Packing halls that ship mixed cartons still stack many pallets by hand, and the lifting injures people. They need a collaborative palletizing robot station that takes cartons from a conveyor and stacks them on two pallets, one on each side, so that one can be changed while the other fills. The buyer runs the stations, moves them between lines and repairs them with its own fitters. A failed joint must therefore be exchangeable on site with hand tools, from a small stock of spares.

People walk up to the station without a fence. It must suit ISO 10218, stop in category 1, and allow a trapped person to be freed with the drives dead. Pallets arrive on hand trucks and get pushed against it. The hall is dry but dusty, at 5 to 40 °C, with occasional splashes.

The maker is a machine builder with welding, sheet-metal, machining, painting, electronics and assembly departments. It has regular suppliers of castings, forgings, extrusions, mouldings, printed parts, drives and controls.

| Target | Value |
|---|---|
| Payload at the tool flange, gripper included | 20 kg |
| Working radius | 1,700 mm |
| Cartons | from 400 x 300 mm, up to 10 kg a lift |
| Pallets | two, up to 1,200 x 1,200 mm, stacked to 1,600 mm above the floor |
| Rate | 8 cartons a minute |
| Floor space without pallets | 1.4 x 1.7 m |
| Mass | 650 kg at most |
| Push from a pallet truck | 500 N |
| Supply | 230 V, 16 A; air at 5 to 8 bar |
| Grip after air or power fails | 5 s at least |
| Tool interface | ISO 9409-1-50-4-M6 |
| Volume | 300 a year |

The designer's answer:

**Reaching the far corner**

1. **Fixed column, mounting face at 1,000 mm.** The links are 870 and 685 mm, and the wrist adds 145 mm: 1,700 mm in all. The shoulder axis J2 lies at 1,182 mm. At the top of the stack the wrist must be at 1,600 + 286 = 1,886 mm, where the arm still reaches √(1,555² − 704²) + 145 = 1,531 mm in its plane, or 1,534 mm from the column's axis. A 600 mm pedestal would leave about 1,240 mm. A lift would win back up to 170 mm, but decision 2 makes that unnecessary, and a lift is one more axis to repair.

2. **Two suction banks, 243 mm either side of the tool axis.** The far carton's centre lies 1,712 mm from the column, so a single central gripper can't reach it at full height. With one bank turned outward, the tool axis needs only 1,491 mm. Each bank is a vacuum zone of its own with eight 58 mm cups. At only 20 kPa, four cups hold about 170 N against a 98 N carton.

**Standing between two pallets**

3. **T-shaped frame.** The crossbeam at the tall end is 1,500 mm long and guides the pallet's edge. A second one of that length would stand in the pallets' place, so the other is 1,040 mm long and ends 10 mm inside the pallet stops. Both are S235 box tube, 100 x 80 x 8 mm, joined by three rails.

4. **Stability by the deck's mass.** Arm and load pull with about 630 Nm. Even if all 504 kg of the station's estimated mass stood on the column's axis, the nearest pads would resist with 504 x 9.81 x 0.364 = 1,800 Nm. The 25 mm deck moves the centre of mass further from that edge.

5. **Stiff column.** A 200 x 200 x 12 mm tube on eight M12 screws bends so little that the gear's peak of 1,147 Nm lowers the tool by about 0.14 mm. A 160 mm column would double that.

**Six joints, three sizes of cartridge**

6. **Hollow strain-wave gears with frameless 48 V motors.** J1 and J2 share a size, J3 has its own, and J4 to J6 share the third, so three sets of spares cover all motors and gears. J3's gear in J2 would offer 281 Nm against 630. With the flexspline held, the ratios are 161, 121 and 101.

| Axis | Needs, Nm | Gear, lasting / peak | Motor x ratio | Brake x ratio |
|---|---|---|---|---|
| J1 | 565: about 108 kg m² to 90°/s in 0.3 s | 819 / 1,147 | 6.8 x 161 = 1,095 | 7 x 161 = 1,127 |
| J2 | about 630, stretched out | 819 / 1,147 | 1,095 | 1,127 |
| J3 | about 275, with 10 kg under the outer bank | 281 / 459 | 3.2 x 121 = 387 | 3.5 x 121 = 424 |
| J4 | about 58, with 10 kg under the outer bank | 64 / 107 | 0.9 x 101 = 91 | 1 x 101 = 101 |
| J5 | 10 x 9.81 x 0.243 = 24 | 64 / 107 | 91 | 101 |
| J6 | 14: about 1.3 kg m² to 180°/s in 0.3 s | 64 / 107 | 91 | 101 |

   Nominally each brake slips below its gear's peak, but at J1 and J2 by only 2%; the brakes' torque tolerance must be agreed with their supplier. The gear unit's crossed-roller bearing takes the tilting moment; its rating is still to be confirmed with the supplier.

7. **Tubular links in 6061.** The upper arm is 146 x 4 mm and the forearm 95 x 4 mm. At the gears' peaks, bending is about 19 and 18 MPa, against the 105 MPa or so at which welded 6061 yields; the fatigue of the seams has still to be worked out.

8. **Collars with radial screws.** The output flanges of J1 to J5 each enter the next piece's collar and are held by eight screws; a sprung stainless band hides these everywhere but at the foot. A joint thus parts from outside. A diamond pin clocks it, with relief so that it doesn't fight the pilot.

**Nothing outside the arm to snag**

9. **Cables and air through the joints.** External loops would catch people and cartons. The cores lie loose and greased round a central air pipe, so each twists by itself. The pipe turns in the O-rings of two heads, one fixed to each side of the joint, so no hose twists. Hoses are 10 mm to the elbow and 8 mm beyond.

10. **When supplies fail.** Ejectors with non-return valves and latching solenoids keep the grip; a ball valve in each cup limits leakage. Below 4.6 bar the arm sets its load down. Three shrouded buttons lift the brakes of J1 to J3 from a battery. The wrists' brakes yield to a hard push on the gripper: at J5 and J6, 101 / 0.38 = about 265 N at the beam's end.

**Making, at 300 stations a year**

- Frame, deck and column: sawn tube and laser-cut plate, welded. The arm plate is ground after welding, which would distort a finished face.
- Cabinet: 2 mm sheet, laser-cut and folded, on two 6 mm borders. The side panels hang on hooks for access.
- Joint housings: 1,800 a year from three designs, sand cast in A356. Cores form the rooms behind the gear ledges; seats are milled.
- Caps: 1,800 a year, moulded in ABS, with drafted skirts.
- Motor cases, seats and flanges: turned, since their fits are all round one axis.
- Tube guards: nylon powder printing.
- Gripper: sawn 6063 profiles, whose slots take the nuts.
- Bought: gears, motors, brakes, encoders, bearings, controller, air units, ejectors, cups and levelling casters.

**Assembly and service**

1. Weld and coat the frame and column; bolt them together, and fit casters and sensors.
2. Fit controller and electrics, lower the shell over the column, hang the front panel and bolt on the foot.
3. Build each cartridge on the bench, wire the two shoulder ones there too, then slide each into its housing from the output side.
4. Join the links from the base outward, threading wires and hoses; set the arm in its foot.
5. Fit gripper, caps and rear panel; set the encoders, and test earth, stops and vacuum.

To change a joint, the fitter removes the cap and any band, parts the collar and draws the cartridge after twelve case screws. At J6 the tool flange comes off instead, and the screws are reached through the tool body. The wires' contacts must be pushed out of their plugs to pass the cable tube. The shoulder's plugs face away from the cap and are reached only as the cartridge comes out.

**Check against the brief**

| Target | Verdict |
|---|---|
| 20 kg, gripper included | To be tested: holding at full stretch, J2 needs 630 of 819 Nm, but J3 275 of 281, a margin of only 2% on estimated masses: all beyond J3 must be weighed, and lightened, or J3 given a larger gear, if the load is over. Full-speed moves to be tested too |
| 1,700 mm radius | Met at shoulder height |
| Cartons | Size met: a bank's cups cover 238 x 120 mm. Weight not shown: 10 kg under one bank takes 58 of J4's 64 Nm, only 9% less by estimate, so the wrist must be weighed too |
| Pallets and stack | Reach met: 1,491 mm needed, 1,534 available; the outer bank must be used. Clear paths round the stacks to be tested |
| 8 a minute | To be tested; the planned moves take about 6.3 s of the 7.5, so the rate is lost while the scanners slow the arm by more than 1 - 6.3 / 7.5 = 16%, or by less once gripping and releasing are timed |
| Floor space | Met: about 1,240 x 1,530 mm with casters swung out |
| Mass | Met: about 504 kg estimated, 578 kg specified. Between lines it rolls on four casters for 280 kg each; the push needed is to be tested |
| 500 N push | Met on the pads: 504 x 9.81 x 0.5 = 2.5 kN of friction, if the floor gives 0.5 |
| Supply | Mains met: 2,800 / 230 = 12.2 A. Air to be tested: 5 bar leaves an estimated 4.7 at the switch, which trips at 4.6; the air units' loss needs the supplier's figures |
| 5 s of grip | To be tested; estimated 18 s on airtight board, less on porous |
| Tool interface | Met: screw circle, recess, dowel hole and 63 mm step. The flange is 98 mm across, and with a flat face would keep out tools that centre on the 63 mm; so its rim is turned back by 6 mm and its screws are sunk, which costs no reach over the stack |
| ISO 10218, category 1 stop, release | Stop provided, but ISO 10218 missed: J1's 90°/s carries the gripper's outer end past people at 1.57 x (1.7 + 0.38) = 3.3 m/s, with 108 x 1.57² / 2 = 133 J behind it. Safety scanners must slow the arm before anyone is in its reach, to a speed yet to be set, which the controller's safety module must watch, at some cost in rate. From the frame they can't see a person behind a full pallet, whose far edge lies 530 + 1,200 = 1,730 mm out, 350 mm within the gripper's reach. Their places, fields and wiring have still to be worked out; contact forces and stops to be tested. Release not shown for a person pressed from above: with a brake lifted the arm sinks, and raising it at J3 takes about 275 / 0.83 = 330 N at the tool, so a means of lifting it must be designed |
| Joint change | Hand tools undo every fastening, but at J1 and J2 a hoist must hold the arm: 504 kg less 423 for frame, cabinet and foot, or 81 kg with the gripper. So a portable gantry with a 250 kg hand chain hoist comes with the spares. Its legs stand 2.8 m apart, to straddle the 1.5 m crossbeam and the folded arm once the pallets are away: whichever way J1 has stopped, the gripper's corner lies √(1,183² + 470²) = 1,273 mm from the column's axis. Its beam at 3 m leaves 945 mm above the arm, folded to 2,055 mm, for hoist, slings and the 265 mm that J1's cartridge needs to come out downward; slinging and time to be tested |
| Dust, splashes, 5 to 40 °C | To be tested; the arm's caps have gaskets, and the cabinet's fans have filters |
| 300 a year | Processes chosen for it; not costed |

Weak spots still open:

- 20 kg hung below the gripper would ask about 335 Nm of J3, over its lasting rating; the controller must limit lifts to the brief's 10 kg.
- A full turn twists the cores about 1,900° a metre in the shoulders and 2,450° in the wrists. Their life is unproven, and needs a twisting test before release.
- The hoses between the wrists are 73 mm long and nearly kink if cut 2 mm wrong, so they are cut to a stop.
- A warm wrist collar at its loosest fit may lose its friction grip and load its screws directly; either the fit is tightened, or the screws are shown to carry the joint alone.

I have yet to add the scanners and the means of lifting the arm off a person to the model below, and won't release it without them.

design.py (build123d, millimetres) builds the pieces and their assembly, and ends with product, the parts list, where each made piece names the folder of its shop programs. Its other words: bodies: what moves as one, the first standing still; joins: how the copies of a body hold; joints: a tree, each at 0 in the pose drawn; couples: gears, screws, belts and cables; order: each copy with the way it comes from, and how far; show: about six seconds of the product at work; yearly: how many are made in a year; spec: the ratings, loads, sizes and flows of such a product; drives: what moves each axis; tools: tool points with their payload; harnesses: wires and cables with their ends, holds and runs, cut to length; tolerances: datums, sizes and fits that matter, by piece. Part 1 of 5:

FILE: design.py
"""Collaborative palletizing station: a six-axis arm with a twin vacuum gripper, on a cabinet and caster frame."""
from functools import cache
from math import atan2, cos, degrees, hypot, radians, sin, tan
from types import SimpleNamespace

from build123d import *


# ---- Arm links and their pose
MOUNT_Z = 1000
UPPER_ARM, FOREARM, FOREARM_OFFSET = 870, 685, 195
UPPER_LEAN, FOREARM_DIP = 24, 31.5
UPPER_D, FORE_D, LINK_WALL = 146, 95, 4
WELD_SPIGOT, WELD_PLAY = 10, 0.6  # centres each tube and backs its weld
ROOT_LENGTH, ROOT_BORE = 44, 116
BEND_LENGTH, FORE_END_LENGTH, FORE_END_BORE = 150, 30, 52
BEND_INSIDE = [(78, 62), (76, 64.5)]  # handles of the bend's inner outline
BEND_OUTSIDE = [(-78, 90), (-62, 140), (20, 168), (70, 159.5)]  # and of its outer outline
FOOT_D, FOOT_HEIGHT, FOOT_FLANGE, FOOT_PCD, FOOT_BOLTS = 240, 58, 12, 210, 8
FOOT_POCKET_W, FOOT_POCKET_AT, FOOT_POCKET_R, BREATHER_Z, BREATHER_BORE = 54, 96, 9, 28, 6

# ---- Common to all joints
SEAM, SLIP, BOND, LEAD_IN = 1, 0.08, 0.06, 0.5  # gap between links; play of a pilot; bond line; chamfer
JOURNAL_PRESS, FIT = 0.015, 0.03  # a bearing is tight on its shaft; play of the seats that centre gear and encoders
COLLAR_FIT = 0.02  # so close that the radial screws draw each collar tight on its pilot, and friction carries the link
GEAR_SCREWS, RADIAL_SCREWS, FLANGE_WEB, PILOT, TUBE_STOP, MOUTH_R = 16, 8, 9, 5, 3, 2.5
COLLAR_FLOOR, PIN_L, PIN_SEAT, PIN_HOLE = 10, 14, 8, 7  # the floor's width and thickness; a diamond pin, shut in between two blind holes, clocks each link in its collar
CASE_PIN_L, GEAR_PIN = 20, 7  # another clocks gear, motor case and housing; its length in the gear
DIAMOND_PLAY, DIAMOND_LAND, DIAMOND_WAIST = 0.05, 0.2, 0.7  # a pin's head: play across the lands; width of a land and of the waist, in diameters
ASSEMBLY_SCREW_L, ASSEMBLY_THREAD = 10, 9  # three screws keep the gear on its motor case outside the housing
CORD, GROOVE_DEPTH, GROOVE_WIDTH, GROOVE_Z, V_RING_STRETCH = 1.5, 1.2, 2, 1.5, 0.025
BEARING_W, SEAT_PLATE, LIP, FLAT_DEPTH = 7, 5, 3, 1
FLAT_BOND = 0.05  # the flats in the wave generator lie so much deeper; retaining compound fills the gap
CASE_SPIGOT, RELIEF, END_FLOAT = 2, 1, 0.3  # centres the motor case in the gear; behind the flexspline's diaphragm; behind the rear bearing
HUB_SCREW_Z, SHAFT_STUB, TUBE_BEARING_Z, HUB_SHOULDER, HUB_TOP = 3.3, 5.5, 6.5, 7, 11.5  # the encoder hub, from the brake's top
RING_Z, RING_SCREW_Z, RING_TOP, READ_GAP = 12, 17.5, 20, 0.6  # the output encoder ring, likewise
HUB_COLLAR, HUB_WALL = 5, 3
HEAD_POST, BOARD_POST, BRIDGE_POST, POST_STUD, PCB = 15, 8, 18, 6, 1.6
POST_ANGLES, BRAKE_ANGLES = (60, 180, 300), (0, 120, 240)
MOTOR_LEAD_ANGLE, BRAKE_LEAD_ANGLE, ENCODER_LEAD_ANGLE = 150, 266, 243
BRIDGE_W, BRIDGE_T, TAB_W, HOSE_PLAY, PRINT_PLAY = 8, 3, 5, 2, 0.3
TUBE_LEAD = 0.3  # the chamfer on each end of a cable tube
GUARD_GRIP, GUARD_WALL = 3, 1.3  # the guard on the cable tube's rear end
PIPE_WALL, PIPE_LEAD, PIPE_PLAY, PIPE_STOP, PIPE_FLOAT = 0.5, (0.2, 0.75), 0.1, 2, 0.75  # the air pipe on each axis; its lead-in is 15 degrees
AIR_NECK, AIR_NECK_WALL, AIR_FLANGE, AIR_ROOF, EAR_W, AIR_GROOVE_Z = 4, 3, 4, 1.5, 7, -3  # the heads in which its two ends turn
AIR_POST, TOOL_AIR_POST = 25, 12  # these carry the head on the output side
AIR_SEAT_Z = -FLANGE_WEB - AIR_POST
MAIN_HOSE, WRIST_HOSE = (10, 7), (8, 5.5)  # up to the elbow, and beyond it
PUSH_IN = {8: (12, 10, 15.5, 3), 10: (15, 12, 19, 3.5)}  # push-in cartridge by hose: its seat's bore and depth, depth of the hose's stop, height of its release ring
SINK_ANGLE, SINK_W, SINK_SHELF, SINK_FOOT, SINK_STEP, SINK_SCREWS = 120, 28, (24, 60), (57, 72), 6, (66, 8)  # the shoulder drive's heat sink; radii
PAD_T, PAD_GAP = 1.2, 1  # its thermal pad, free and fitted
CAST_DRAFT, LEG_HEADING = 1.2, 210  # degrees; the second is the way that the drive board's bridge legs run
BAND_T, BAND_GAP = 0.5, 1  # strip; opening in degrees
CAP_WALL, CAP_LAP, CAP_DRAFT, CAP_PLAY, CAP_SCREW_ANGLES = 2.2, 12, 1, 0.5, (70, 180, 290)  # the cap sits on a milled spigot
CAP_RIB_W, CAP_RIB_H = 7, 0.4  # a rib under each screw bears on the spigot
CAP_STOP_W, CAP_STOP_LAP = 1.4, 2.5  # above each rib a web rests on the milled rim, and sets the gasket's squeeze
CAP_GASKET_T, CAP_GASKET_GAP, CAP_GROOVE = 3, 2, 0.6  # closed-cell foam, free and fitted; least depth of the groove that locates it on the spigot
SIGNAL_PINS, RELEASE_PINS = ("CANH", "CANL", "STO1", "STO2"), ("RELEASE1", "RELEASE2", "RELEASE3")
WRIST_OUT_PINS = SIGNAL_PINS + ("FUSED", "GND")  # the last two feed the tool
WRIST_AMPS = 18.5, 12.5, 6.5  # into J4, J5 and J6, with every motor at its rating


def power_pins(cores):
    return ("+48V",) * cores + ("GND",) * cores


def joint_size(**sizes):
    """One size of joint. z runs along its axis, from the output face into the housing; the side branch points along +x."""
    j = SimpleNamespace(**sizes)
    j.collar = j.band - SEAM
    j.band_r = j.branch_r - BAND_T
    j.wave_z = PILOT + 1
    j.shaft_z = j.wave_z + j.counterface
    j.bearing_z = j.gear_l + SEAT_PLATE - BEARING_W
    j.seal_z = j.bearing_z - LIP - j.seal_w
    j.ledge_z = j.gear_l + j.case_flange
    j.floor_z = j.ledge_z + j.ledge
    j.stator_z = j.gear_l + SEAT_PLATE + 2
    j.stack_z = j.stator_z + j.end_turn
    j.lead_z = j.stack_z + j.stack + j.end_turn
    j.wall_z = j.lead_z + 2
    j.back_z = j.wall_z + BEARING_W + LIP
    j.brake_top = j.back_z + j.brake_h
    j.shaft_end = j.brake_top + SHAFT_STUB
    j.head_z = j.brake_top + HEAD_POST
    j.board_z = j.head_z + PCB + BOARD_POST
    j.tube_end = j.board_z + PCB + 1 + GUARD_GRIP
    j.bridge_z = j.board_z + PCB + BRIDGE_POST
    j.air_z = j.bridge_z + BRIDGE_T
    j.case_d = j.stator_d + 2 * j.case_wall
    j.seat_d = j.stator_d + 3
    j.spigot_d = j.spline_d + 4
    j.pilot_r = (j.flange_d - COLLAR_FIT) / 2
    j.throat_d = j.flange_d - 2 * COLLAR_FLOOR
    j.sink_h = j.board_z - PAD_GAP - j.back_z
    j.case_thread = j.case_screw[1] - (j.ledge_z - j.ring_z) + 2
    j.radial_thread = j.radial_screw[1] - (j.band_r - 1 - j.flange_d / 2) + 0.5 * j.radial_screw[0]
    return j


def air_head(name, pipe, hose, ear_pcd, ear_angles, port_z=0, height=0, dip=0, stop=PIPE_STOP):
    """One kind of head. It stands on z = 0, and the pipe comes from below and ends short of stop.
    An elbow's hose leaves the axis at port_z, along +x and dip degrees downward; a coupling's leaves along +z."""
    h = SimpleNamespace(name=name, pipe=pipe, hose=hose, ear_pcd=ear_pcd, ear_angles=ear_angles, port_z=port_z, angled=port_z > 0, dip=dip, stop=stop)
    h.seat_d, h.seat_l, h.hose_l, h.ring_l = PUSH_IN[hose]
    h.width, h.neck_d, h.way_d = 2 * hose, pipe + 2 * AIR_NECK_WALL, pipe - 2 * PIPE_WALL
    setback = round(hose / 2 * tan(radians(dip)))  # keeps a raked hose's end out of the pipe's air way
    h.reach = h.hose_l + (pipe / 2 - 1 + setback if h.angled else stop + 2)
    h.height = height or h.reach
    h.way_l, h.way_top = h.reach - setback / 2, min(port_z + pipe / 2, h.height - AIR_ROOF)
    h.port = Pos(0, 0, port_z) * Rot(Y=90 + dip if h.angled else 0) * Pos(0, 0, h.reach)
    return h


# Air heads
LARGE_ELBOW = air_head("Large air elbow", 8, 10, 54, (90, 270), port_z=10, height=20)
MEDIUM_ELBOW = air_head("Medium air elbow", 8, 10, 54, (90, 270), port_z=13, height=20, dip=10)  # eases the hose's bend under the elbow's cap
SMALL_ELBOW = air_head("Small air elbow", 6, 8, 26, (60, 300), port_z=8, height=16)
RAKED_ELBOW = air_head("Raked air elbow", 6, 8, 26, (60, 300), port_z=15.7, height=19, dip=27)  # eases the hose's bend under a wrist's cap
BASE_COUPLING = air_head("Base air coupling", 8, 10, 54, (90, 270))
FOREARM_COUPLING = air_head("Forearm air coupling", 8, 8, 54, (90, 270))
# Shaft, bearings, brake, encoder and board of J1 and J2, of J3, and of J4 to J6
SOCKET_PEGS = [(3.18, -10.87), (3.18, 10.87)]  # of the motor's Mega-Fit 2x3 socket
COUNTERFACE_D = 28  # DIN 988 shim 20 x 28 x 1
LARGE = dict(kit="Large", tube_d=35, tube_bore=32, tube_bearing=(44, 5), shaft_bore=37, hub_d=48, journal=50, bearing_d=65, seal_w=8, v_ring=(4, 6), counterface=0,
             brake_d=110, brake_h=18, head_d=102, brake_screw=(4, 25), post_pcd=92, inner_ring_d=56, outer_ring_d=72, air=LARGE_ELBOW,
             board_d=140, board_flat=58, lead_w=12, lead_r=63, bridge_x=42, tab=(25, 235), tie_lean=35, motor_pins="UVWUVW",
             plugs={"branch": (42, 269), "tube": (48, 216), "motor": (44, 148), "brake": (65, BRAKE_LEAD_ANGLE), "encoder": (64, ENCODER_LEAD_ANGLE),
                    "branch signals": (58, 66), "tube signals": (62, 222)})
MEDIUM = dict(kit="Medium", tube_d=25, tube_bore=22, tube_bearing=(32, 4), shaft_bore=28, hub_d=38, journal=40, bearing_d=52, seal_w=7, v_ring=(4, 6), counterface=0,
              brake_d=92, brake_h=17, head_d=92, brake_screw=(4, 25), post_pcd=82, inner_ring_d=50, outer_ring_d=66, air=MEDIUM_ELBOW,
              board_d=114, board_flat=48, lead_w=10, lead_r=44, bridge_x=36, tab=(16, 180), tie_lean=22, motor_pins="UVWUVW",
              plugs={"branch": (39.5, 266), "tube": (34, 212), "motor": (38.5, 145), "brake": (52, BRAKE_LEAD_ANGLE), "encoder": (51, ENCODER_LEAD_ANGLE),
                     "branch signals": (50, 68), "tube signals": (50, 170)})
SMALL = dict(kit="Small", tube_d=18, tube_bore=16, tube_bearing=(24, 4), shaft_bore=20, hub_d=24, journal=25, bearing_d=37, seal_w=5, v_ring=(3, 4.5), counterface=1,
             brake_d=58, brake_h=13, head_d=58, brake_screw=(3, 20), post_pcd=51, inner_ring_d=32, outer_ring_d=42, air=RAKED_ELBOW,
             board_d=74, board_flat=31, lead_w=6, lead_r=26, bridge_x=21, tab=(13, 180), tie_lean=22, motor_pins="UVW",
             plugs={"branch": (19, 262), "tube": (27, 211), "motor": (24.5, 140), "brake": (32, BRAKE_LEAD_ANGLE), "encoder": (32, ENCODER_LEAD_ANGLE),
                    "branch signals": (32.5, 72), "tube signals": (32.5, 164)})
# Outside: barrel_r to cap_dome. From gear_d on: strain-wave gears of size 45, 32 and 20 and their motors
SHOULDER = joint_size(name="Shoulder", barrel_r=99, branch_r=99, mouth=123, neck=131, blend=5, band=26, wall=6,
                      cap_r=96, cap_bore=180, rim=46, slant=30, crown=120, rim_top=106, cap_corner=15, cap_dome=4000,
                      gear_d=190, gear_l=58, ring_z=19, spline_d=152, spline_bore=118, wave_w=20, ratio=160,
                      case_pcd=178, case_screws=12, case_screw=(6, 60), case_flange=8, case_wall=4, ledge=22, ledge_bore=164, pin=5, assembly_screw=4,
                      flange_d=160, flange_pcd=138, flange_pocket=102, flange_screw=(6, 30), radial_screw=(10, 35),
                      stator_d=140, stator_bore=88, stack=26, end_turn=8, **LARGE)
ELBOW = joint_size(name="Elbow", barrel_r=78, branch_r=78, mouth=82, neck=110, blend=7, band=24, wall=6,
                   cap_r=75.5, cap_bore=141, rim=62, slant=15, crown=112, rim_top=86, cap_corner=21, cap_dome=420,
                   gear_d=142, gear_l=42, ring_z=14, spline_d=110, spline_bore=84, wave_w=16, ratio=120,
                   case_pcd=132, case_screws=12, case_screw=(5, 45), case_flange=7, case_wall=4, ledge=18, ledge_bore=119, pin=4, assembly_screw=4,
                   flange_d=120, flange_pcd=100, flange_pocket=70, flange_screw=(5, 25), radial_screw=(8, 30),
                   stator_d=100, stator_bore=62, stack=26, end_turn=8, **MEDIUM)
WRIST = joint_size(name="Wrist", barrel_r=52, branch_r=49, mouth=60, neck=84, blend=6, band=18, wall=5,
                   cap_r=49.5, cap_bore=90, rim=50, slant=15, crown=102, rim_top=74, cap_corner=24, cap_dome=150,
                   gear_d=90, gear_l=28, ring_z=9, spline_d=70, spline_bore=52, wave_w=10, ratio=100,
                   case_pcd=84, case_screws=12, case_screw=(3, 35), case_flange=8, case_wall=3, ledge=14, ledge_bore=77, pin=3, assembly_screw=3,
                   flange_d=76, flange_pcd=62, flange_pocket=38, flange_screw=(3, 20), radial_screw=(5, 20),
                   stator_d=60, stator_bore=38, stack=22, end_turn=5, **SMALL)

# ---- Tool end; the flange is ISO 9409-1-50-4-M6
TOOL_D, TOOL_BODY, TOOL_LENGTH, TOOL_ROOM, TOOL_PCD, TOOL_SCREWS = 98, 36, 48, 76, 87, 6
LIGHT_Z, LIGHT_W, LIGHT_D, LIGHT_PLAY = -12, 9, 104, 0.3
TOOL_BOARD_D, TOOL_POST_PCD, TOOL_POST = 72, 40, 6
TOOL_AIR_Z = -FLANGE_WEB - TOOL_POST - PCB - TOOL_AIR_POST
TOOL_COUPLING = air_head("Tool air coupling", 6, 8, TOOL_POST_PCD, POST_ANGLES[::2], stop=PIPE_STOP + TOOL_AIR_Z - AIR_SEAT_Z)
TOOL_ACCESS, TOOL_SOCKET_Z, TOOL_SOCKET_L = 6, -28.5, 9  # holes for J6's case screws; the gripper's M8 socket
TOOL_PLUGS, TOOL_BUS_PINS = {"bus": (22, 0), "gripper": (19, 240)}, ("+48V", "GND", "CANH", "CANL")
GRIPPER_PINS = ("VAC1", "VAC2", "BLOW1", "BLOW2", "+24V", "VALVE1", "VALVE2", "GND")
ISO_PCD, ISO_STEP, ISO_RECESS, ISO_DEPTH, TOOL_BORE = 50, 63, 31.5, 6, 26  # the step is as high as the recess is deep

# ---- Gripper; its z = 0 is the underside of the beams
ADAPTER_L, ADAPTER_T, ADAPTER_NOTCH, ADAPTER_SCREW_X = 216, 15, 56, 66
BEAM_L, BEAM, BEAM_Y, BEAM_R, BEAM_CAP_T = 762, 40, 80, 3, 4
BEAM_CELL, BEAM_CELL_PITCH, BEAM_PEG = 7, 30, (7.1, 10)  # the cells in the profile's corners take the end caps' pegs
SLOT = [(4.1, 0), (4.1, 4), (10, 4), (10, 8.5), (4.2, 14.3)]  # half of an 8 mm T-slot: across, deep
BANK_X, BANK_L, BANK_W, BANK_H, BANK_Z = 243, 240, 120, 62, -34
BANK_ROOF, BANK_FLOOR, BANK_WALL, BANK_PORTS = 11, 9, 2.5, (108, 50)  # ribs for the ejector and the cups; wall; cover screws
COVER, COVER_T, COVER_POCKET, COVER_PADS = (BANK_W + 4, BANK_H + 4, 6), 21, (86, 40, 16), (100, 42)  # pocket, and the room between the corner pads
COVER_EDGE = 3
GASKET_T, GASKET_GAP = 1.5, 1  # closed-cell foam, squeezed by a third
BRACKET_X, BRACKET_W, BRACKET_LEGS, BRACKET_T = 82, 32, (38, 58), 4
CUP_D, CUP_H, CUP_PITCH, CUP_ROWS = 58, 58, 60, 62
CUP_BORE, CUP_BALL, CUP_SEAT, CUP_BLEED = 6, 4, 3, 0.3  # the flow valve in each stem
G14, G14_PITCH = 13.16, 1.337  # G1/4 pipe thread
EJECTOR_X, EJECTOR, EJECTOR_SCREWS = 220, (110, 30, 30), 60
PORT_D, PORT_LEAD, PORT_ANGLE, PORT_EDGE = 12, 2, 18, 0.3  # the ejector's port: bore; length, angle and edge radius of its O-ring's lead-in (ISO 3601-2)
SWITCH_X, MANIFOLD_X, MANIFOLD_SCREWS = 180, 85, (-16, 42)
DISTRIBUTOR_X, DISTRIBUTOR_SIZE, DISTRIBUTOR_SCREWS, DISTRIBUTOR_PORTS = -45, (24, 96, 26), (-12, 40), (-24, -40)

# ---- Frame
TUBE_W, TUBE_H, TUBE_WALL, TUBE_R, FRAME_TOP = 80, 100, 8, 10, 182
FRAME_Z, FRAME_BOTTOM = FRAME_TOP - TUBE_H / 2, FRAME_TOP - TUBE_H
LONG_X, LONG_HALF, SHORT_X, SHORT_HALF, RAIL_Y, PLATE_T = -380, 750, 720, 520, 280, 8
RAIL_X, RAIL_L = (LONG_X + SHORT_X) / 2, SHORT_X - LONG_X - TUBE_W
CASTER_PLATE, CASTER_HOLES, CASTER_INSET, WHEEL_D, WHEEL_TRAIL = (78, 88), 58, 55, 54, 40
CASTER_H = FRAME_BOTTOM - PLATE_T
LUG_Y, LUG_REACH, THICK_PLATE, LUG_NUT = 490, 56, 12, 10.8  # the lugs lie behind the pallet's stop, so the long crossbeam guides it
STRIP_X, STRIP_L, STRIP_Y, STRIP_W, STRIP_H, STRIP_T, STRIP_SCREWS = 180, 970, 350, 90, 26, 4, (-440, 0, 380)
STOP_X, STOP_Y, STOP_Z, STOP_SIZE, STOP_ARM, STOP_ARM_Z = 335, 530, 88, 160, 40, 130  # a pallet stops here, clear of the short crossbeam
LIMIT_X, LIMIT_Z, LIMIT_SCREWS, LIMIT_TILT = 617, 65, 42, 19
DECK_X, DECK, DECK_HOLE, DECK_HOLE_X, DECK_HOLE_Y = 240, (870, 600, 25), 70, 470, 190
COLUMN, COLUMN_WALL, HAND_HOLE_Z, HAND_HOLE_D, GUSSET = 200, 12, 560, 100, (85, 200)
COLUMN_PLATE, COLUMN_PLATE_T, COLUMN_BOLTS = 380, 25, (320, 140)
ARM_PLATE_D, ARM_PLATE_T, ARM_PLATE_BORE = 290, 24.5, 80
ROOF_HOLE, SEAL_LAP = ARM_PLATE_D + 8, 6
DECK_TOP = FRAME_TOP + DECK[2]
COLUMN_FOOT = DECK_TOP + COLUMN_PLATE_T
COLUMN_L = MOUNT_Z - ARM_PLATE_T - COLUMN_FOOT

# ---- Cabinet
TALL_X, LOW_X, RIDGE_X, SLOPE, CORNER = -240, 760, 230, 17, 55
HALF_WIDTH = 320
SHEET, BORDER_T, BORDER, BORDER_LAP, SILL = 2, 6, 50, 35, 58
SHELL_FLANGE, SHELL_SCREW_X = 38, (TALL_X + 22, LOW_X - 22)
PANEL_BOTTOM, PANEL_CORNER, PANEL_SLOT = 196, 15, (22, 8)
PANEL_SCREWS = [(18, 930), (-172, 838), (-172, 313), (-85, 226), (600, 226), (690, 313), (690, 690)]
HOOK_X, HOOK_T, HOOK_DROP, HOOK_PLAY = (0, 520), 4, 9, 0.6  # each panel hangs on its border's sill
AIR_X, AIR_W, AIR_DEPTH, TRAY_RELIEF = 15, 146, 80, 1
LOWER_RECESS, UPPER_RECESS = (515, 262), (785, 166)  # centre height, height
AIR_UNIT_Z, AIR_PORTS, AIR_SCREWS = (576, 811), (-52, 54), ((-20, 34), (4, 34))
ISOLATOR_AT, ISOLATOR_RECESS, ISOLATOR_DEPTH = (522, 595), 100, 42
VENT_AT, VENT_HOLE, VENT_RINGS = (522, 419), 12, ((30, 8), (60, 16), (90, 22))
FAN, FAN_T, FAN_HOLES = 180, 38, 153
SCREEN_AT, SCREEN, SCREEN_CUTOUT, SCREEN_SCREWS = 200, (220, 290), (190, 260), (206, 276)
STOP_BUTTON_AT, START_BUTTON_AT = (415, -100), (428, -200)  # along the slope, across
LAMP_AT = (202, -284)  # outside the shoulder's sweep
DEVICE_HOLE = 22.5  # IEC 60947-5-1 mounting hole
AIR_INLET_AT, MAINS_INLET_AT = (-150, 906), (60, 254)  # y and z in the tall end
LINE_Y, LINE_Z, LINE_THREAD = 170, {"conveyor": 530, "safety": 490, "network": 450}, 16  # M12 sockets to the packing line
RELEASE_Z, RELEASE_TIE_Z = (800, 850, 900), (550, 575, 625)  # the brake release buttons of J1 to J3, above those sockets
CONTROLLER_X, CONTROLLER, CONTROLLER_SCREWS = 440, (400, 240, 260), (340, 270)
SOCKET_H, TIE_MOUNT_H = 4, 5
EARTH_STUD, FAN_STUD, STUD_FLANGE = (6, 10, 13), (5, 10, 10), 1.5  # weld studs: thread, length and flange
SOCKETS = {"arm": (-170, 0), "mains": (-170, -70), "earth": (-170, 70), "lamp": (-100, 0), "screen": (-20, 0), "stop": (160, -20), "start": (160, -75), "front fan": (-100, -90),
           "rear fan": (-100, 90), "front sensor": (0, -90), "rear sensor": (0, 90), "front switch": (55, -90), "rear switch": (55, 90),
           "arm signals": (-150, -35), "pressure": (-100, -45), "network": (-150, 35), "safety": (-105, 45), "conveyor": (-60, 55),
           "release 1": (-178, 102), "release 2": (-142, 102), "release 3": (-55, 102)}  # on the controller's top
BACKPLATE_Z, BACKPLATE, BACKPLATE_SCREWS, RAIL_SCREWS = 740, (320, 200, 4), (120, 160), 260

# ---- Standard threads and heads
PITCH = {3: 0.5, 4: 0.7, 5: 0.8, 6: 1, 8: 1.25, 10: 1.5, 12: 1.75}
CLEAR = {3: 3.4, 4: 4.5, 5: 5.5, 6: 6.6, 8: 9, 10: 11, 12: 13.5}
HEAD = {3: 5.5, 4: 7, 5: 8.5, 6: 10, 8: 13, 10: 16, 12: 18}
KEY = {3: 2.5, 4: 3, 5: 4, 6: 5, 8: 6, 10: 8, 12: 10}
EDGE_BREAK = 0.3  # on the cut edges that a hand meets; it is cut but not drawn
SUNK_HEAD = 2.24  # ISO 10642, in diameters
CUT = Mode.SUBTRACT
X, Y, Z = Vector(1, 0, 0), Vector(0, 1, 0), Vector(0, 0, 1)
SIDES = (-1, 1)


# ======== Places
def frame(origin, x, z):
    return Plane(origin, x_dir=x, z_dir=z).location


def circle(d, count, z=0, half_step=False):
    """Places on a bolt circle; count is a number or the angles."""
    angles = count if isinstance(count, tuple) else [(k + half_step / 2) * 360 / count for k in range(count)]
    return [Pos(d / 2 * cos(radians(a)), d / 2 * sin(radians(a)), z) for a in angles]


def outward(r, angle, z):
    """A place on a cylinder, with its z pointing away from the axis."""
    return Rot(Z=angle) * Pos(r, 0, z) * Rot(Y=90)


def spokes(r, z, count=RADIAL_SCREWS):
    return [outward(r, (k + 0.5) * 360 / count, z) for k in range(count)]


def corners(length, width, z=0):
    return [Pos(a * length / 2, b * width / 2, z) for a in SIDES for b in SIDES]


def flipped(places):
    return [p * Rot(X=180) for p in places]


def within(frames, places):
    return [f * p for f in frames for p in places]


def collar_place(j):
    """The end of a housing's side branch, z pointing out of it."""
    return frame((j.neck, 0, j.mouth), Z, X)


def gear_circle(j, z=0):
    return circle(j.flange_pcd, GEAR_SCREWS, z, True)


def assembly_screws(j, z):
    return circle(j.case_pcd - 2, POST_ANGLES, z)


def ears(h, z=0):
    return circle(h.ear_pcd, h.ear_angles, z)


def lead_place(j):
    """Where the motor's leads leave the winding, along the axis."""
    return Rot(Z=MOTOR_LEAD_ANGLE) * Pos(j.lead_r, 0, j.lead_z)


def cap_place(j):
    """The shoulder's cap is in line with its branch, the others' with the barrel; +x is the cap's short side."""
    return frame((0, 0, j.mouth), -Z, -X) if j is SHOULDER else Pos(0, 0, j.mouth)


def rim_plane(j, lap=0):
    return Plane(Pos(0, 0, j.rim + lap) * Rot(Y=-j.slant))


def gasket_seat(j):
    """The face under the cap's gasket, in the cap's frame; its origin lies under the middle of the gasket."""
    return rim_plane(j).location * Pos((CAP_GASKET_T / 2 - CAP_GASKET_GAP) * tan(radians(j.slant)), 0, -CAP_GASKET_GAP)


def collar_pin(j, z, angle=0):
    return circle(j.flange_d - COLLAR_FLOOR, (angle,), z)


def sink_screws(z=0):
    return [Pos(SINK_SCREWS[0], s * SINK_SCREWS[1], z) for s in SIDES]


def socket_turn(j, name):
    """The way that a socket's row of pins runs on the drive board."""
    if name == "branch":
        return 0
    return (LEG_HEADING if name == "motor" else j.plugs[name][1]) + (-90 if j is ELBOW and name == "tube" else 90)


def cap_screws(j, beyond=0):
    r = j.cap_r
    return [outward(r + beyond, a, j.rim + CAP_LAP / 2 + r * cos(radians(a)) * tan(radians(j.slant))) for a in CAP_SCREW_ANGLES]


UPPER_WAY = Vector(0, -sin(radians(UPPER_LEAN)), cos(radians(UPPER_LEAN)))
FORE_WAY = Vector(0, -cos(radians(FOREARM_DIP)), -sin(radians(FOREARM_DIP)))
WRIST_OFFSET = WRIST.mouth + SEAM + WRIST.neck
J2_Z = MOUNT_Z + FOOT_HEIGHT + SEAM + SHOULDER.mouth
SHOULDER_AT = Vector(-(SHOULDER.neck + SEAM + SHOULDER.mouth), 0, J2_Z)
ELBOW_AT = SHOULDER_AT + UPPER_WAY * UPPER_ARM
FORE_AT = ELBOW_AT + X * FOREARM_OFFSET
WRIST_AT = FORE_AT + FORE_WAY * FOREARM
BEND_AXIS_Z = FOREARM_OFFSET - ELBOW.mouth - SEAM
UPPER_TUBE_L = UPPER_ARM - SHOULDER.neck - ROOT_LENGTH - ELBOW.neck
FORE_TUBE_L = FOREARM - BEND_LENGTH - FORE_END_LENGTH - WRIST.neck


def axis(name, size, centre, inward, branch, clock, housed_in, turns, head, wires):
    """at: the frame of housing and motor; out: that of the output side, clocked to the link that it is screwed to.
    head: the air head on that side; wires: where they leave it."""
    mouth = centre - inward * size.mouth
    return SimpleNamespace(name=name, size=size, at=frame(mouth, branch, inward), out=frame(mouth, clock, inward), housed_in=housed_in, turns=turns, head=head, wires=wires)


AXES = J1, J2, J3, J4, J5, J6 = [
    axis("J1", SHOULDER, Vector(0, 0, J2_Z), Z, -X, X, "shoulder", "frame", BASE_COUPLING, 60),
    axis("J2", SHOULDER, SHOULDER_AT, -X, UPPER_WAY, Z, "upper arm", "shoulder", LARGE_ELBOW, 50),
    axis("J3", ELBOW, ELBOW_AT, -X, -UPPER_WAY, FORE_WAY, "upper arm", "forearm", FOREARM_COUPLING, 25),
    axis("J4", WRIST, WRIST_AT, -X, -FORE_WAY, Y, "forearm", "wrist 1", SMALL_ELBOW, 25),
    axis("J5", WRIST, WRIST_AT + X * WRIST_OFFSET, Y, -X, Z, "wrist 1", "wrist 2", SMALL_ELBOW, 25),
    axis("J6", WRIST, WRIST_AT + (X - Y) * WRIST_OFFSET, Z, Y, X, "wrist 2", "tool", TOOL_COUPLING, 20),
]


def air_turn(j):
    """How the air head lies on an output flange: in the shoulder its hose leaves sideways, to go round the motor."""
    return Rot(Z=0 if j is WRIST else 90) * Rot(X=180)


SINK = Rot(Z=SINK_ANGLE) * Pos(0, 0, SHOULDER.back_z)
ROOT = frame(SHOULDER_AT + UPPER_WAY * SHOULDER.neck, X, UPPER_WAY)
BEND = frame(ELBOW_AT + X * (ELBOW.mouth + SEAM), FORE_WAY, X)
FORE_END = frame(WRIST_AT - FORE_WAY * WRIST.neck, X, -FORE_WAY)
TOOL = J6.out
TOOL_SOCKET = outward((TOOL_D - LIGHT_PLAY) / 2, 90, TOOL_SOCKET_Z)
TOOL_BOARD = TOOL * Pos(0, 0, -FLANGE_WEB - TOOL_POST) * Rot(X=180)
GRIPPER = TOOL * Pos(0, 0, -TOOL_LENGTH - ADAPTER_T - BEAM)
HALVES = [GRIPPER * Rot(Z=180), GRIPPER]
BANKS = within(HALVES, [Pos(BANK_X, 0, BANK_Z)])
BANK_ENDS = within(BANKS, [frame((s * BANK_L / 2, 0, 0), Y, X * s) for s in SIDES])
BEAM_ENDS = within([GRIPPER], [frame((a * BEAM_L / 2, b * BEAM_Y, BEAM / 2), Y, X * a) for b in SIDES for a in SIDES])
BRACKETS = within(HALVES, [Pos(BANK_X + a * BRACKET_X, b * BANK_W / 2, 0) * Rot(Z=90 - 90 * b) for a in SIDES for b in SIDES])
BRACKET_TOP = frame((0, BEAM_Y - BANK_W / 2, 0), X, -Z)
BRACKET_SIDE = frame((0, 0, BANK_Z), X, Y)
CUPS = [Pos((k - 1.5) * CUP_PITCH, s * CUP_ROWS / 2, -BANK_H / 2) for k in range(4) for s in SIDES]
EJECTOR_SEAT = Pos(EJECTOR_X - BANK_X, 0, BANK_H / 2)
EJECTOR_HOLES = [Pos(s * EJECTOR_SCREWS / 2, 0, 0) for s in SIDES]
EJECTORS = within(BANKS, [EJECTOR_SEAT])
SWITCHES = [GRIPPER * Pos(s * SWITCH_X, -BEAM_Y, BEAM) for s in SIDES]
MANIFOLD = GRIPPER * Pos(MANIFOLD_X, 0, BEAM)
DISTRIBUTOR = GRIPPER * Pos(DISTRIBUTOR_X, 0, BEAM)
ADAPTER_THREADS = [Pos(x, y, ADAPTER_T) for x, screws in ((MANIFOLD_X, MANIFOLD_SCREWS), (DISTRIBUTOR_X, DISTRIBUTOR_SCREWS)) for y in screws]
LUGS = [Pos(LONG_X + LUG_REACH, s * LUG_Y, FRAME_BOTTOM - THICK_PLATE) for s in SIDES]
CASTERS = [Pos(x, s * (half - CASTER_INSET), CASTER_H) for x, half in ((LONG_X, LONG_HALF), (SHORT_X, SHORT_HALF)) for s in SIDES]
STRIPS = [Pos(STRIP_X, s * STRIP_Y, FRAME_BOTTOM) * Rot(Z=90 + 90 * s) for s in SIDES]
STOP_PLATES = [frame((STOP_X, s * STOP_Y, STOP_Z), X * -s, Y * s) for s in SIDES]
LIMITS = [frame((LIMIT_X, s * STRIP_Y, LIMIT_Z), X * -s, Y * s) for s in SIDES]
SLOPE_FACE = Pos(RIDGE_X, 0, MOUNT_Z) * Rot(Y=SLOPE)
SCREEN_PLACE = SLOPE_FACE * Pos(SCREEN_AT, 0)
BUTTONS = [SLOPE_FACE * Pos(*STOP_BUTTON_AT), SLOPE_FACE * Pos(*START_BUTTON_AT)]
LAMP = Pos(*LAMP_AT, MOUNT_Z)
AIR_INLET, MAINS_INLET = (frame((TALL_X, *at), Y, -X) for at in (AIR_INLET_AT, MAINS_INLET_AT))
LINE_SOCKETS = [frame((TALL_X, LINE_Y, z), Y, -X) for z in LINE_Z.values()]
RELEASES = [frame((TALL_X, LINE_Y, z), Y, -X) for z in RELEASE_Z]
HOOKS = [frame((x, s * HALF_WIDTH, FRAME_TOP + SILL + HOOK_PLAY), Y * -s, X * -s) for s in SIDES for x in HOOK_X]
FRONT = frame((0, -HALF_WIDTH, 0), X, -Y)  # inner face of the front panel: x along the cabinet, y up, z outward
AIR_UNITS = [FRONT * Pos(AIR_X, z, -AIR_DEPTH) for z in AIR_UNIT_Z]
ISOLATOR = FRONT * Pos(*ISOLATOR_AT, -ISOLATOR_DEPTH)
FANS = [frame((VENT_AT[0], s * HALF_WIDTH, VENT_AT[1]), X, Y * -s) for s in SIDES]
CONTROLLER_PLACE = Pos(CONTROLLER_X, 0, DECK_TOP)
BACKPLATE_PLACE = frame((COLUMN / 2, 0, BACKPLATE_Z), Y, X)
DIN_RAIL = BACKPLATE_PLACE * Pos(0, 0, BACKPLATE[2])
PRESSURE_SWITCH, BREAKER, TERMINALS, EARTH_BAR = (DIN_RAIL * Pos(x, 0) for x in (-110, -60, 60, 100))
# Earth studs: the copy that each is welded to, and its place, with x along the wire
EARTH_STUDS = {"frame": ("Column-1", frame((COLUMN / 2, 55, 480), Z, X)), "shell": ("Shell-1", SLOPE_FACE * frame((50, 230, -SHEET), -Y, -Z)),
               "front": ("Front panel-1", frame((190, -HALF_WIDTH, 480), Z, Y)), "rear": ("Rear panel-1", frame((190, HALF_WIDTH, 620), Z, -Y))}
HAND_HOLE = outward(COLUMN / 2, 0, HAND_HOLE_Z)
COLUMN_SCREWS = corners(*COLUMN_BOLTS) + corners(*COLUMN_BOLTS[::-1])
# Cable tie mounts: the copy that carries each, and its place, with x along the cable
TIE_MOUNTS = {
    "mains low": ("Column-1", frame((-COLUMN / 2, 60, 420), Z, -X)), "mains high": ("Column-1", frame((0, COLUMN / 2, 600), X, Y)),
    "isolator in": ("Front panel-1", FRONT * Pos(300, 760) * Rot(X=180)), "isolator out": ("Front panel-1", FRONT * Pos(300, 700) * Rot(X=180)),
    "air": ("Column-1", frame((-COLUMN / 2, -60, 730), Z, -X)),
    **{name: ("Column-1", frame((COLUMN_WALL - COLUMN / 2, y, HAND_HOLE_Z + 28), Z, X)) for name, y in (("arm", 12), ("arm signals", -12))},
    **{name: ("Column-1", frame((0, COLUMN / 2, z), X, Y)) for name, z in LINE_Z.items()},
    **{f"release {k}": ("Column-1", frame((-50, COLUMN / 2, z), X, Y)) for k, z in enumerate(RELEASE_TIE_Z, 1)},
    **{f"{end} {unit}": (f"Sensor rail-{k + 1}", frame((x, s * (RAIL_Y - 5), FRAME_BOTTOM - STRIP_T), Y, -Z))
       for k, (end, s) in enumerate((("front", -1), ("rear", 1))) for unit, x in (("sensor", 395), ("switch", LIMIT_X - 22))},
    "left bank": ("Bank body-1", GRIPPER * Pos(-135, -38, BANK_Z + BANK_H / 2)), "right bank": ("Bank body-2", GRIPPER * Pos(135, -38, BANK_Z + BANK_H / 2)),
}
SHELL_SCREWS = [Pos(x, y, FRAME_TOP + SHEET) for x in SHELL_SCREW_X for y in (-RAIL_Y, 0, RAIL_Y)]


# ======== Features, used inside a BuildPart
def half_section(points, edge=LEAD_IN):
    """The sketch of a turned piece, from (radius, z) or (radius, z, corner radius); square outer corners get a lead-in chamfer."""
    spots = [Vector(p[0], p[1]) for p in points]
    sense = sum(a.cross(b).Z for a, b in zip(spots, spots[1:] + spots[:1]))
    outline = []
    for given, before, here, after in zip(points, spots[-1:] + spots, spots, spots[1:] + spots[:1]):
        come, go = here - before, after - here
        if edge and len(given) == 2 and here.X > 0 and come.cross(go).Z * sense > 0 and abs(come.dot(go)) < 1e-6:
            size = min(edge, 0.3 * come.length, 0.3 * go.length)
            outline += [here - come.normalized() * size, here + go.normalized() * size]
        else:
            outline.append(here)
    with BuildSketch(Plane.XZ) as sketch:
        Polygon(*(outline if sense > 0 else outline[::-1]), align=None)
        for r, z, radius in (p for p in points if len(p) == 3):
            fillet(sketch.vertices().sort_by_distance((r, z, 0))[0], radius)
    return sketch.sketch


def turn(points, edge=LEAD_IN, mode=Mode.ADD, at=Location()):
    revolve(at * half_section(points, edge), Axis.Z.located(at), mode=mode)


def ring(bore, d, z0, z1, edge=LEAD_IN):
    turn([(bore / 2, z0), (d / 2, z0), (d / 2, z1), (bore / 2, z1)], edge)


def rod(d, z0, z1, places=(Location(),), mode=Mode.ADD):
    with Locations(*[p * Pos(0, 0, (z0 + z1) / 2) for p in places]):
        Cylinder(d / 2, abs(z1 - z0), mode=mode)


def slab(length, width, z0, z1, radius=0, at=Location(), mode=Mode.ADD):
    with BuildSketch(Plane(at).offset(z0)) as sketch:
        if radius:
            RectangleRounded(length, width, radius)
        else:
            Rectangle(length, width)
    extrude(sketch.sketch, z1 - z0, mode=mode)


def hexagon(across_flats, z0, z1, mode=Mode.ADD):
    with BuildSketch(Plane.XY.offset(z0)) as sketch:
        RegularPolygon(across_flats / 2, 6, major_radius=False)
    extrude(sketch.sketch, z1 - z0, mode=mode)


def holes(d, depth, places=(Location(),)):
    """Plain holes that go in against each place's z."""
    rod(d, -depth, 0, places, CUT)


def drilled_depth(d, depth):
    """How deep the tap drill goes for a blind thread."""
    return depth + 2 * PITCH[d]


def tapped(d, depth, places):
    """Blind threads at their major diameter, with the tap drill's run-out below."""
    holes(d, depth, places)
    holes(d - PITCH[d], drilled_depth(d, depth), places)


def countersunk(d, depth, places, below=1):
    r, top = CLEAR[d] / 2, SUNK_HEAD * d / 2 + below
    cutter = revolve(half_section([(0, -depth), (r, -depth), (r, r - top), (top + 0.3, 0.3), (0, 0.3)], 0), Axis.Z, mode=Mode.PRIVATE)
    with Locations(*[p * Rot(Z=30) for p in places]):
        add(cutter, mode=CUT)


def flatted_bore(j, z0, z1, play):
    with BuildSketch(Plane.XY.offset(z0)) as sketch:
        Circle((j.hub_d + play) / 2)
        Rectangle(j.hub_d - 2 * FLAT_DEPTH + play, 2 * j.hub_d, mode=Mode.INTERSECT)
    extrude(sketch.sketch, z1 - z0, mode=CUT)


def collar(j, at):
    """Takes an output flange: pilot bore, dowel hole, seat for the band, and radial screws under the band."""
    r, out = j.flange_d / 2, j.branch_r + 3
    turn([(0, 0), (r + 1, 0), (r, -1), (r, -j.collar), (0, -j.collar)], 0, CUT, at)
    turn([(j.band_r, 0), (out, 0), (out, -j.band), (j.band_r, -j.band)], 0, CUT, at)
    countersunk(j.radial_screw[0], j.band_r - r + 2, within([at], spokes(j.band_r, -j.band / 2)))
    holes(j.pin, PIN_HOLE, within([at], collar_pin(j, -j.collar)))


# ======== Arm: castings, links and caps
def neck_radius(j):
    return UPPER_D / 2 if j is ELBOW else j.branch_r


def shoulder_sweep(inset=0, stock=0):
    """The shoulder's barrel sweeps into the branch on one side, and into the spigot of its flush cap on the other."""
    j = SHOULDER
    r, reach = j.barrel_r - inset, j.barrel_r + j.blend
    low, step = j.mouth - reach, Plane(gasket_seat(j)).offset(stock - inset)
    with BuildPart() as spigot:
        rod(2 * (j.cap_r - inset + stock), -r, j.rim_top + 2 * inset + stock, [Rot(Z=180)])
        split(bisect_by=step, keep=Keep.TOP)
    with BuildPart() as body:
        with BuildSketch(Plane((0, 0, j.mouth), x_dir=Y, z_dir=X)):
            Circle(r)
            Rectangle(2 * r, r, align=(Align.CENTER, Align.MIN), mode=Mode.INTERSECT)
        extrude(amount=reach, both=True)
        with BuildSketch(Plane.XZ):
            with Locations((0, low + reach / 2)):
                Rectangle(2 * reach, reach)
            with Locations(*[(s * reach, low) for s in SIDES]):
                Circle(reach, mode=CUT)
        extrude(amount=r, both=True)
        for side in SIDES:
            with BuildSketch(Plane.XY.offset(low)):
                Circle(r)
                with Locations((-side * r, 0)):
                    Rectangle(2 * r, 3 * r, mode=CUT)
            revolve(axis=Axis((side * reach, 0, low), Y * side), revolution_arc=90)
        rod(2 * r, 0, low, [Rot(Z=90)])
        rod(2 * r, reach - j.neck, 0, [collar_place(j) * Rot(Z=90)])
        slab(400, 400, 0, 200, at=cap_place(j) * step.location, mode=CUT)
        add(cap_place(j) * spigot.part)
    return body.part


def beyond_rim(j, stock=0):
    """What lies above the housing's slanted rim, in the cap's frame; as cast, with its stock, the rim is drafted from the parting."""
    draft = CAST_DRAFT if stock else 0
    rim = rim_plane(j, CAP_LAP).offset(stock + j.cap_r * tan(radians(draft))).location
    with BuildPart() as room:
        for lean in {-draft, draft}:
            slab(400, 400, 0, 200, at=rim * Rot(X=lean))
    return room.part


def oval(j, r):
    """Four arcs that follow a cylinder of radius r through the gasket's thickness, on its inner side."""
    a = r / cos(radians(j.slant)) - CAP_GASKET_T / 2 * tan(radians(j.slant))
    chord = hypot(a, r)
    end, side = chord * (chord - a + r) / (2 * a), chord * (chord + a - r) / (2 * r)
    with BuildSketch() as sketch:
        with Locations((0, r - side)):
            Circle(side)
        with Locations((0, side - r)):
            Circle(side, mode=Mode.INTERSECT)
        fillet(sketch.vertices(), end)
    return sketch.sketch


def round_spigot(j):
    """What is milled away round the cap's spigot, down to the gasket's seat and into its groove; in the cap's frame."""
    with BuildPart() as spigot:
        rod(2 * j.cap_r, -j.cap_r, j.crown, [Rot(Z=180)])
        split(bisect_by=Plane(gasket_seat(j)).offset(CAP_GASKET_T), keep=Keep.TOP)
        extrude(gasket_seat(j) * oval(j, j.cap_r - CAP_GROOVE), CAP_GASKET_T)
    with BuildPart() as waste:
        rod(3 * j.cap_r, 0, 2 * CAP_LAP, [gasket_seat(j)])
        add(spigot.part, mode=CUT)
    return waste.part


def gear_boss(j, mode):
    """The ring that holds gear seat and ledge; the shoulder's runs on under its cap."""
    rod(max(2 * j.barrel_r, j.gear_d + 2 * j.wall), 0, j.floor_z, [Rot(Z=180)], mode)


def housing_skin(j, stock=0):
    """Barrel and side branch, blended into each other; stock: left on the cap's seat for milling."""
    with BuildPart() as opening:
        add(cap_place(j) * beyond_rim(j, stock))
        gear_boss(j, CUT)
    with BuildPart() as skin:
        if j is SHOULDER:
            add(shoulder_sweep(stock=stock))
        else:
            rod(2 * j.barrel_r, 0, j.mouth + j.rim_top + stock, [Rot(Z=180)])
            rod(2 * neck_radius(j), -j.neck, 0, [collar_place(j)])
            fillet([e for e in skin.edges() if e.geom_type not in (GeomType.LINE, GeomType.CIRCLE)], j.blend)
        add(opening.part, mode=CUT)
    return skin.part


def housing_room(j):
    """The cored room for motor, board and cables; a notch in the gear's ledge lets the motor's leads pass."""
    r, inner, bore = j.barrel_r - j.wall, neck_radius(j) - j.wall, j.ledge_bore / 2
    throat, behind, top = j.throat_d / 2, -j.collar - COLLAR_FLOOR, j.mouth + j.crown
    lip, lip_z = j.cap_bore / 2, j.mouth + j.rim - j.barrel_r * tan(radians(j.slant)) - j.wall
    with BuildPart() as room:
        if j is SHOULDER:
            add(shoulder_sweep(j.wall))
            slab(400, 400, behind, 10, at=collar_place(j), mode=CUT)
            rod(j.throat_d, behind, 0, [collar_place(j)])
        elif j is ELBOW:
            throat = UPPER_D / 2 - LINK_WALL - 5
            turn([(0, WELD_SPIGOT), (throat, WELD_SPIGOT), (throat, -6), (inner, -16), (inner, -j.neck), (0, -j.neck)], 0, at=collar_place(j))
        else:
            turn([(0, 0), (throat, 0), (throat, behind), (inner, behind, 4), (inner, -j.neck), (0, -j.neck)], 0, at=collar_place(j))
        gear_boss(j, CUT)
        if j is SHOULDER:
            rod(j.ledge_bore, 0, j.floor_z, [Rot(Z=180)])
        else:
            turn([(0, 0), (bore, 0), (bore, j.floor_z), (r, j.floor_z, 3), (r, lip_z - j.wall), (lip, lip_z), (lip, top), (0, top)], 0, at=Rot(Z=180))
        rod(2 * j.lead_w, 0, j.floor_z, circle(j.gear_d - 2 * j.lead_w - 7, (MOTOR_LEAD_ANGLE,)))
    return room.part

def make_housing(j):
    r, room = j.gear_d / 2, housing_room(j)
    with BuildPart() as housing:
        add(housing_skin(j))
        if j is ELBOW:
            rod(UPPER_D - 2 * LINK_WALL - WELD_PLAY, 0, WELD_SPIGOT, [collar_place(j)])
        add(room, mode=CUT)
        add(cap_place(j) * round_spigot(j), mode=CUT)
        turn([(0, 0), (r + 1, 0), (r, 1), (r, j.ledge_z), (0, j.ledge_z)], 0, CUT)
        tapped(j.case_screw[0], j.case_thread, flipped(circle(j.case_pcd, j.case_screws, j.ledge_z, True)))
        holes(j.pin, PIN_HOLE, flipped(circle(j.case_pcd, 1, j.ledge_z)))
        holes(3, j.wall + 1, within([cap_place(j)], cap_screws(j)))
        if j is not ELBOW:
            collar(j, collar_place(j))
    return housing.part


def cap_axis(j):
    """Set over, so that the drafted skirt lies evenly on the housing's slanted rim."""
    return Pos(j.cap_r * tan(radians(j.slant)) * tan(radians(CAP_DRAFT)), 0, 0)


def cap_body(j, inset=0):
    """The cap's dome before it is cut at a slant."""
    lean, r = tan(radians(CAP_DRAFT)), j.cap_r
    foot, crown, dome = r + CAP_PLAY + CAP_WALL - inset + (j.rim + CAP_LAP) * lean, j.crown - inset, j.cap_dome - inset
    with BuildPart() as body:
        with BuildSketch(Plane.XZ) as section:
            Polygon((0, -r / 2), (foot + r / 2 * lean, -r / 2), (foot - (crown + 1) * lean, crown + 1), (0, crown + 1), align=None)
            with Locations((0, crown - dome)):
                Circle(dome, mode=Mode.INTERSECT)
            fillet(section.vertices().sort_by_distance((foot, crown, 0))[0], j.cap_corner - inset)
        revolve(axis=Axis.Z)
    return cap_axis(j) * body.part


def cap_hollow(j):
    """The room in the cap, less its stops and its ribs, which lean with the skirt and taper into it at 1 in 3."""
    r, half = j.cap_r, CAP_RIB_W / 2
    crest = r + CAP_PLAY - CAP_RIB_H + (j.rim + CAP_LAP / 2) * tan(radians(CAP_DRAFT))
    with BuildPart() as ribs:
        with BuildSketch(*[Plane(cap_axis(j) * Rot(Z=angle) * Pos(crest, 0) * Rot(Y=-CAP_DRAFT)).offset(-r / 2) for angle in CAP_SCREW_ANGLES]):
            Polygon((0, half), (0, -half), (1, -half - 3), (3, -half - 3), (3, half + 3), (1, half + 3), align=None)
        extrude(amount=j.crown + r / 2)
    with BuildPart() as stops:
        for angle, screw in zip(CAP_SCREW_ANGLES, cap_screws(j)):
            with BuildSketch(Plane(Rot(Z=angle) * Pos(r - CAP_STOP_LAP, 0, screw.position.Z))):
                Rectangle(8, CAP_STOP_W, align=(Align.MIN, Align.CENTER))
            extrude(amount=j.crown - screw.position.Z, taper=-0.6)
        add(beyond_rim(j), mode=Mode.INTERSECT)
    return cap_body(j, CAP_WALL) - ribs.part - stops.part


def make_cap(j):
    hollow = cap_hollow(j)
    with BuildPart() as cap:
        add(cap_body(j))
        add(hollow, mode=CUT)
        split(bisect_by=rim_plane(j), keep=Keep.TOP)
        holes(CLEAR[3], CAP_WALL + 3, cap_screws(j, CAP_WALL + 2))
    return cap.part


def make_cap_gasket(j):
    """Seals the cap's edge against dust and splash. It is self-adhesive, so that the slanted edge doesn't roll it off its seat."""
    with BuildPart() as gasket:
        extrude(oval(j, j.barrel_r), CAP_GASKET_T)
        extrude(oval(j, j.cap_r - CAP_GROOVE), CAP_GASKET_T, mode=CUT)
    return gasket.part


def make_band(j):
    """Polished spring strip that closes round a collar and hides its screws."""
    with BuildPart() as band:
        revolve(half_section([(j.band_r, -j.band + 0.2), (j.branch_r, -j.band + 0.2), (j.branch_r, 0), (j.band_r, 0)], 0), Axis.Z, 360 - BAND_GAP)
    return band.part


def foot_pockets():
    """Angle and width of the pockets between the foot's ribs: one for each bolt, one for the breather."""
    return [((k + 0.5) * 360 / FOOT_BOLTS, FOOT_POCKET_W) for k in range(FOOT_BOLTS)] + [(270, FOOT_POCKET_W)]


def make_foot():
    j, top = SHOULDER, FOOT_HEIGHT
    r = j.flange_d / 2
    with BuildPart() as foot:
        turn([(j.throat_d / 2, 0), (FOOT_D / 2, 0), (FOOT_D / 2, FOOT_FLANGE - 2), (j.branch_r, top), (r, top), (r, top - j.collar), (j.throat_d / 2, top - j.collar)], 1)
        for angle, width in foot_pockets():
            slab(60, width, FOOT_FLANGE, top, FOOT_POCKET_R, Rot(Z=angle) * Pos(FOOT_POCKET_AT + 30, 0), CUT)
        holes(CLEAR[10], FOOT_FLANGE, circle(FOOT_PCD, FOOT_BOLTS, FOOT_FLANGE, True))
        holes(8, 12, flipped(circle(FOOT_PCD, 2)))
        holes(j.pin, PIN_HOLE, collar_pin(j, top - j.collar))
        countersunk(j.radial_screw[0], FOOT_POCKET_AT - r + 2, spokes(FOOT_POCKET_AT, top - j.band / 2))
        for d, depth in ((12, 11.5), (10.5, 14), (BREATHER_BORE, 30)):
            holes(d, depth, [outward(FOOT_POCKET_AT, 270, BREATHER_Z)])
    return foot.part


def make_breather():
    with BuildPart() as plug:
        turn([(0, -9), (6, -9), (6, 0), (15, 0), (15, 22), (10, 22), (10, 26), (0, 26)], 1)
    return plug.part


def make_root_collar():
    """Two beads between the shoulder's band and the upper arm tube."""
    j, spigot, end = SHOULDER, (UPPER_D - WELD_PLAY) / 2 - LINK_WALL, ROOT_LENGTH + WELD_SPIGOT
    r, out = j.pilot_r, j.branch_r
    with BuildPart() as root:
        turn([(ROOT_BORE / 2, 1 - j.collar), (r, 1 - j.collar), (r, 0), (out, 0), (out, 16, 3), (out - 4, 16), (out - 4, 32, 8), (UPPER_D / 2, ROOT_LENGTH - 4),
              (UPPER_D / 2, ROOT_LENGTH), (spigot, ROOT_LENGTH), (spigot, end), (spigot - 4, end), (spigot - 4, 6), (ROOT_BORE / 2, 0)])
        holes(j.radial_screw[0], r - ROOT_BORE / 2 + 1, spokes(r, -j.band / 2))
        holes(j.pin, PIN_SEAT, flipped(collar_pin(j, 1 - j.collar, 180)))
    return root.part


def make_link_tube(d, length):
    with BuildPart() as tube:
        ring(d - 2 * LINK_WALL, d, 0, length, 0)
    return tube.part


def bend_body(wall=0):
    """Lofted from the elbow's diameter round a quarter turn to the forearm's."""
    r, steps = ELBOW.branch_r, 12
    inside = Edge.make_bezier((r, ELBOW.band), *BEND_INSIDE, (BEND_LENGTH, BEND_AXIS_Z - FORE_D / 2))
    outside = Edge.make_bezier((-r, ELBOW.band), *BEND_OUTSIDE, (BEND_LENGTH, BEND_AXIS_Z + FORE_D / 2))
    sections = []
    for k in range(steps + 1):
        a, b = inside @ (k / steps), outside @ (k / steps)
        plane = Plane(Pos((a.X + b.X) / 2, 0, (a.Y + b.Y) / 2) * Rot(Y=degrees(atan2(b.Y - a.Y, a.X - b.X))))
        sections.append(Wire([Edge.make_circle((b - a).length / 2 - wall, plane, start, start + 90) for start in range(0, 360, 90)]))
    return Solid.make_loft(sections)


BEND_END = frame((BEND_LENGTH, 0, BEND_AXIS_Z), -Z, X)
BEND_THROATS = ELBOW.throat_d, FORE_D - 2 * LINK_WALL - 9


def bend_room():
    with BuildPart() as room:
        add(bend_body(ELBOW.wall))
        slab(400, 400, 0, ELBOW.collar + COLLAR_FLOOR, mode=CUT)
        slab(200, 200, -ELBOW.wall, 10, at=BEND_END, mode=CUT)
        rod(BEND_THROATS[0], 0, ELBOW.band + 10)
        rod(BEND_THROATS[1], -15, WELD_SPIGOT, [BEND_END])
    return room.part


def make_forearm_bend():
    with BuildPart() as bend:
        add(bend_body())
        rod(2 * ELBOW.band_r, 0, ELBOW.band)
        rod(FORE_D - 2 * LINK_WALL - WELD_PLAY, 0, WELD_SPIGOT, [BEND_END])
        add(bend_room(), mode=CUT)
        collar(ELBOW, Rot(X=180))
    return bend.part
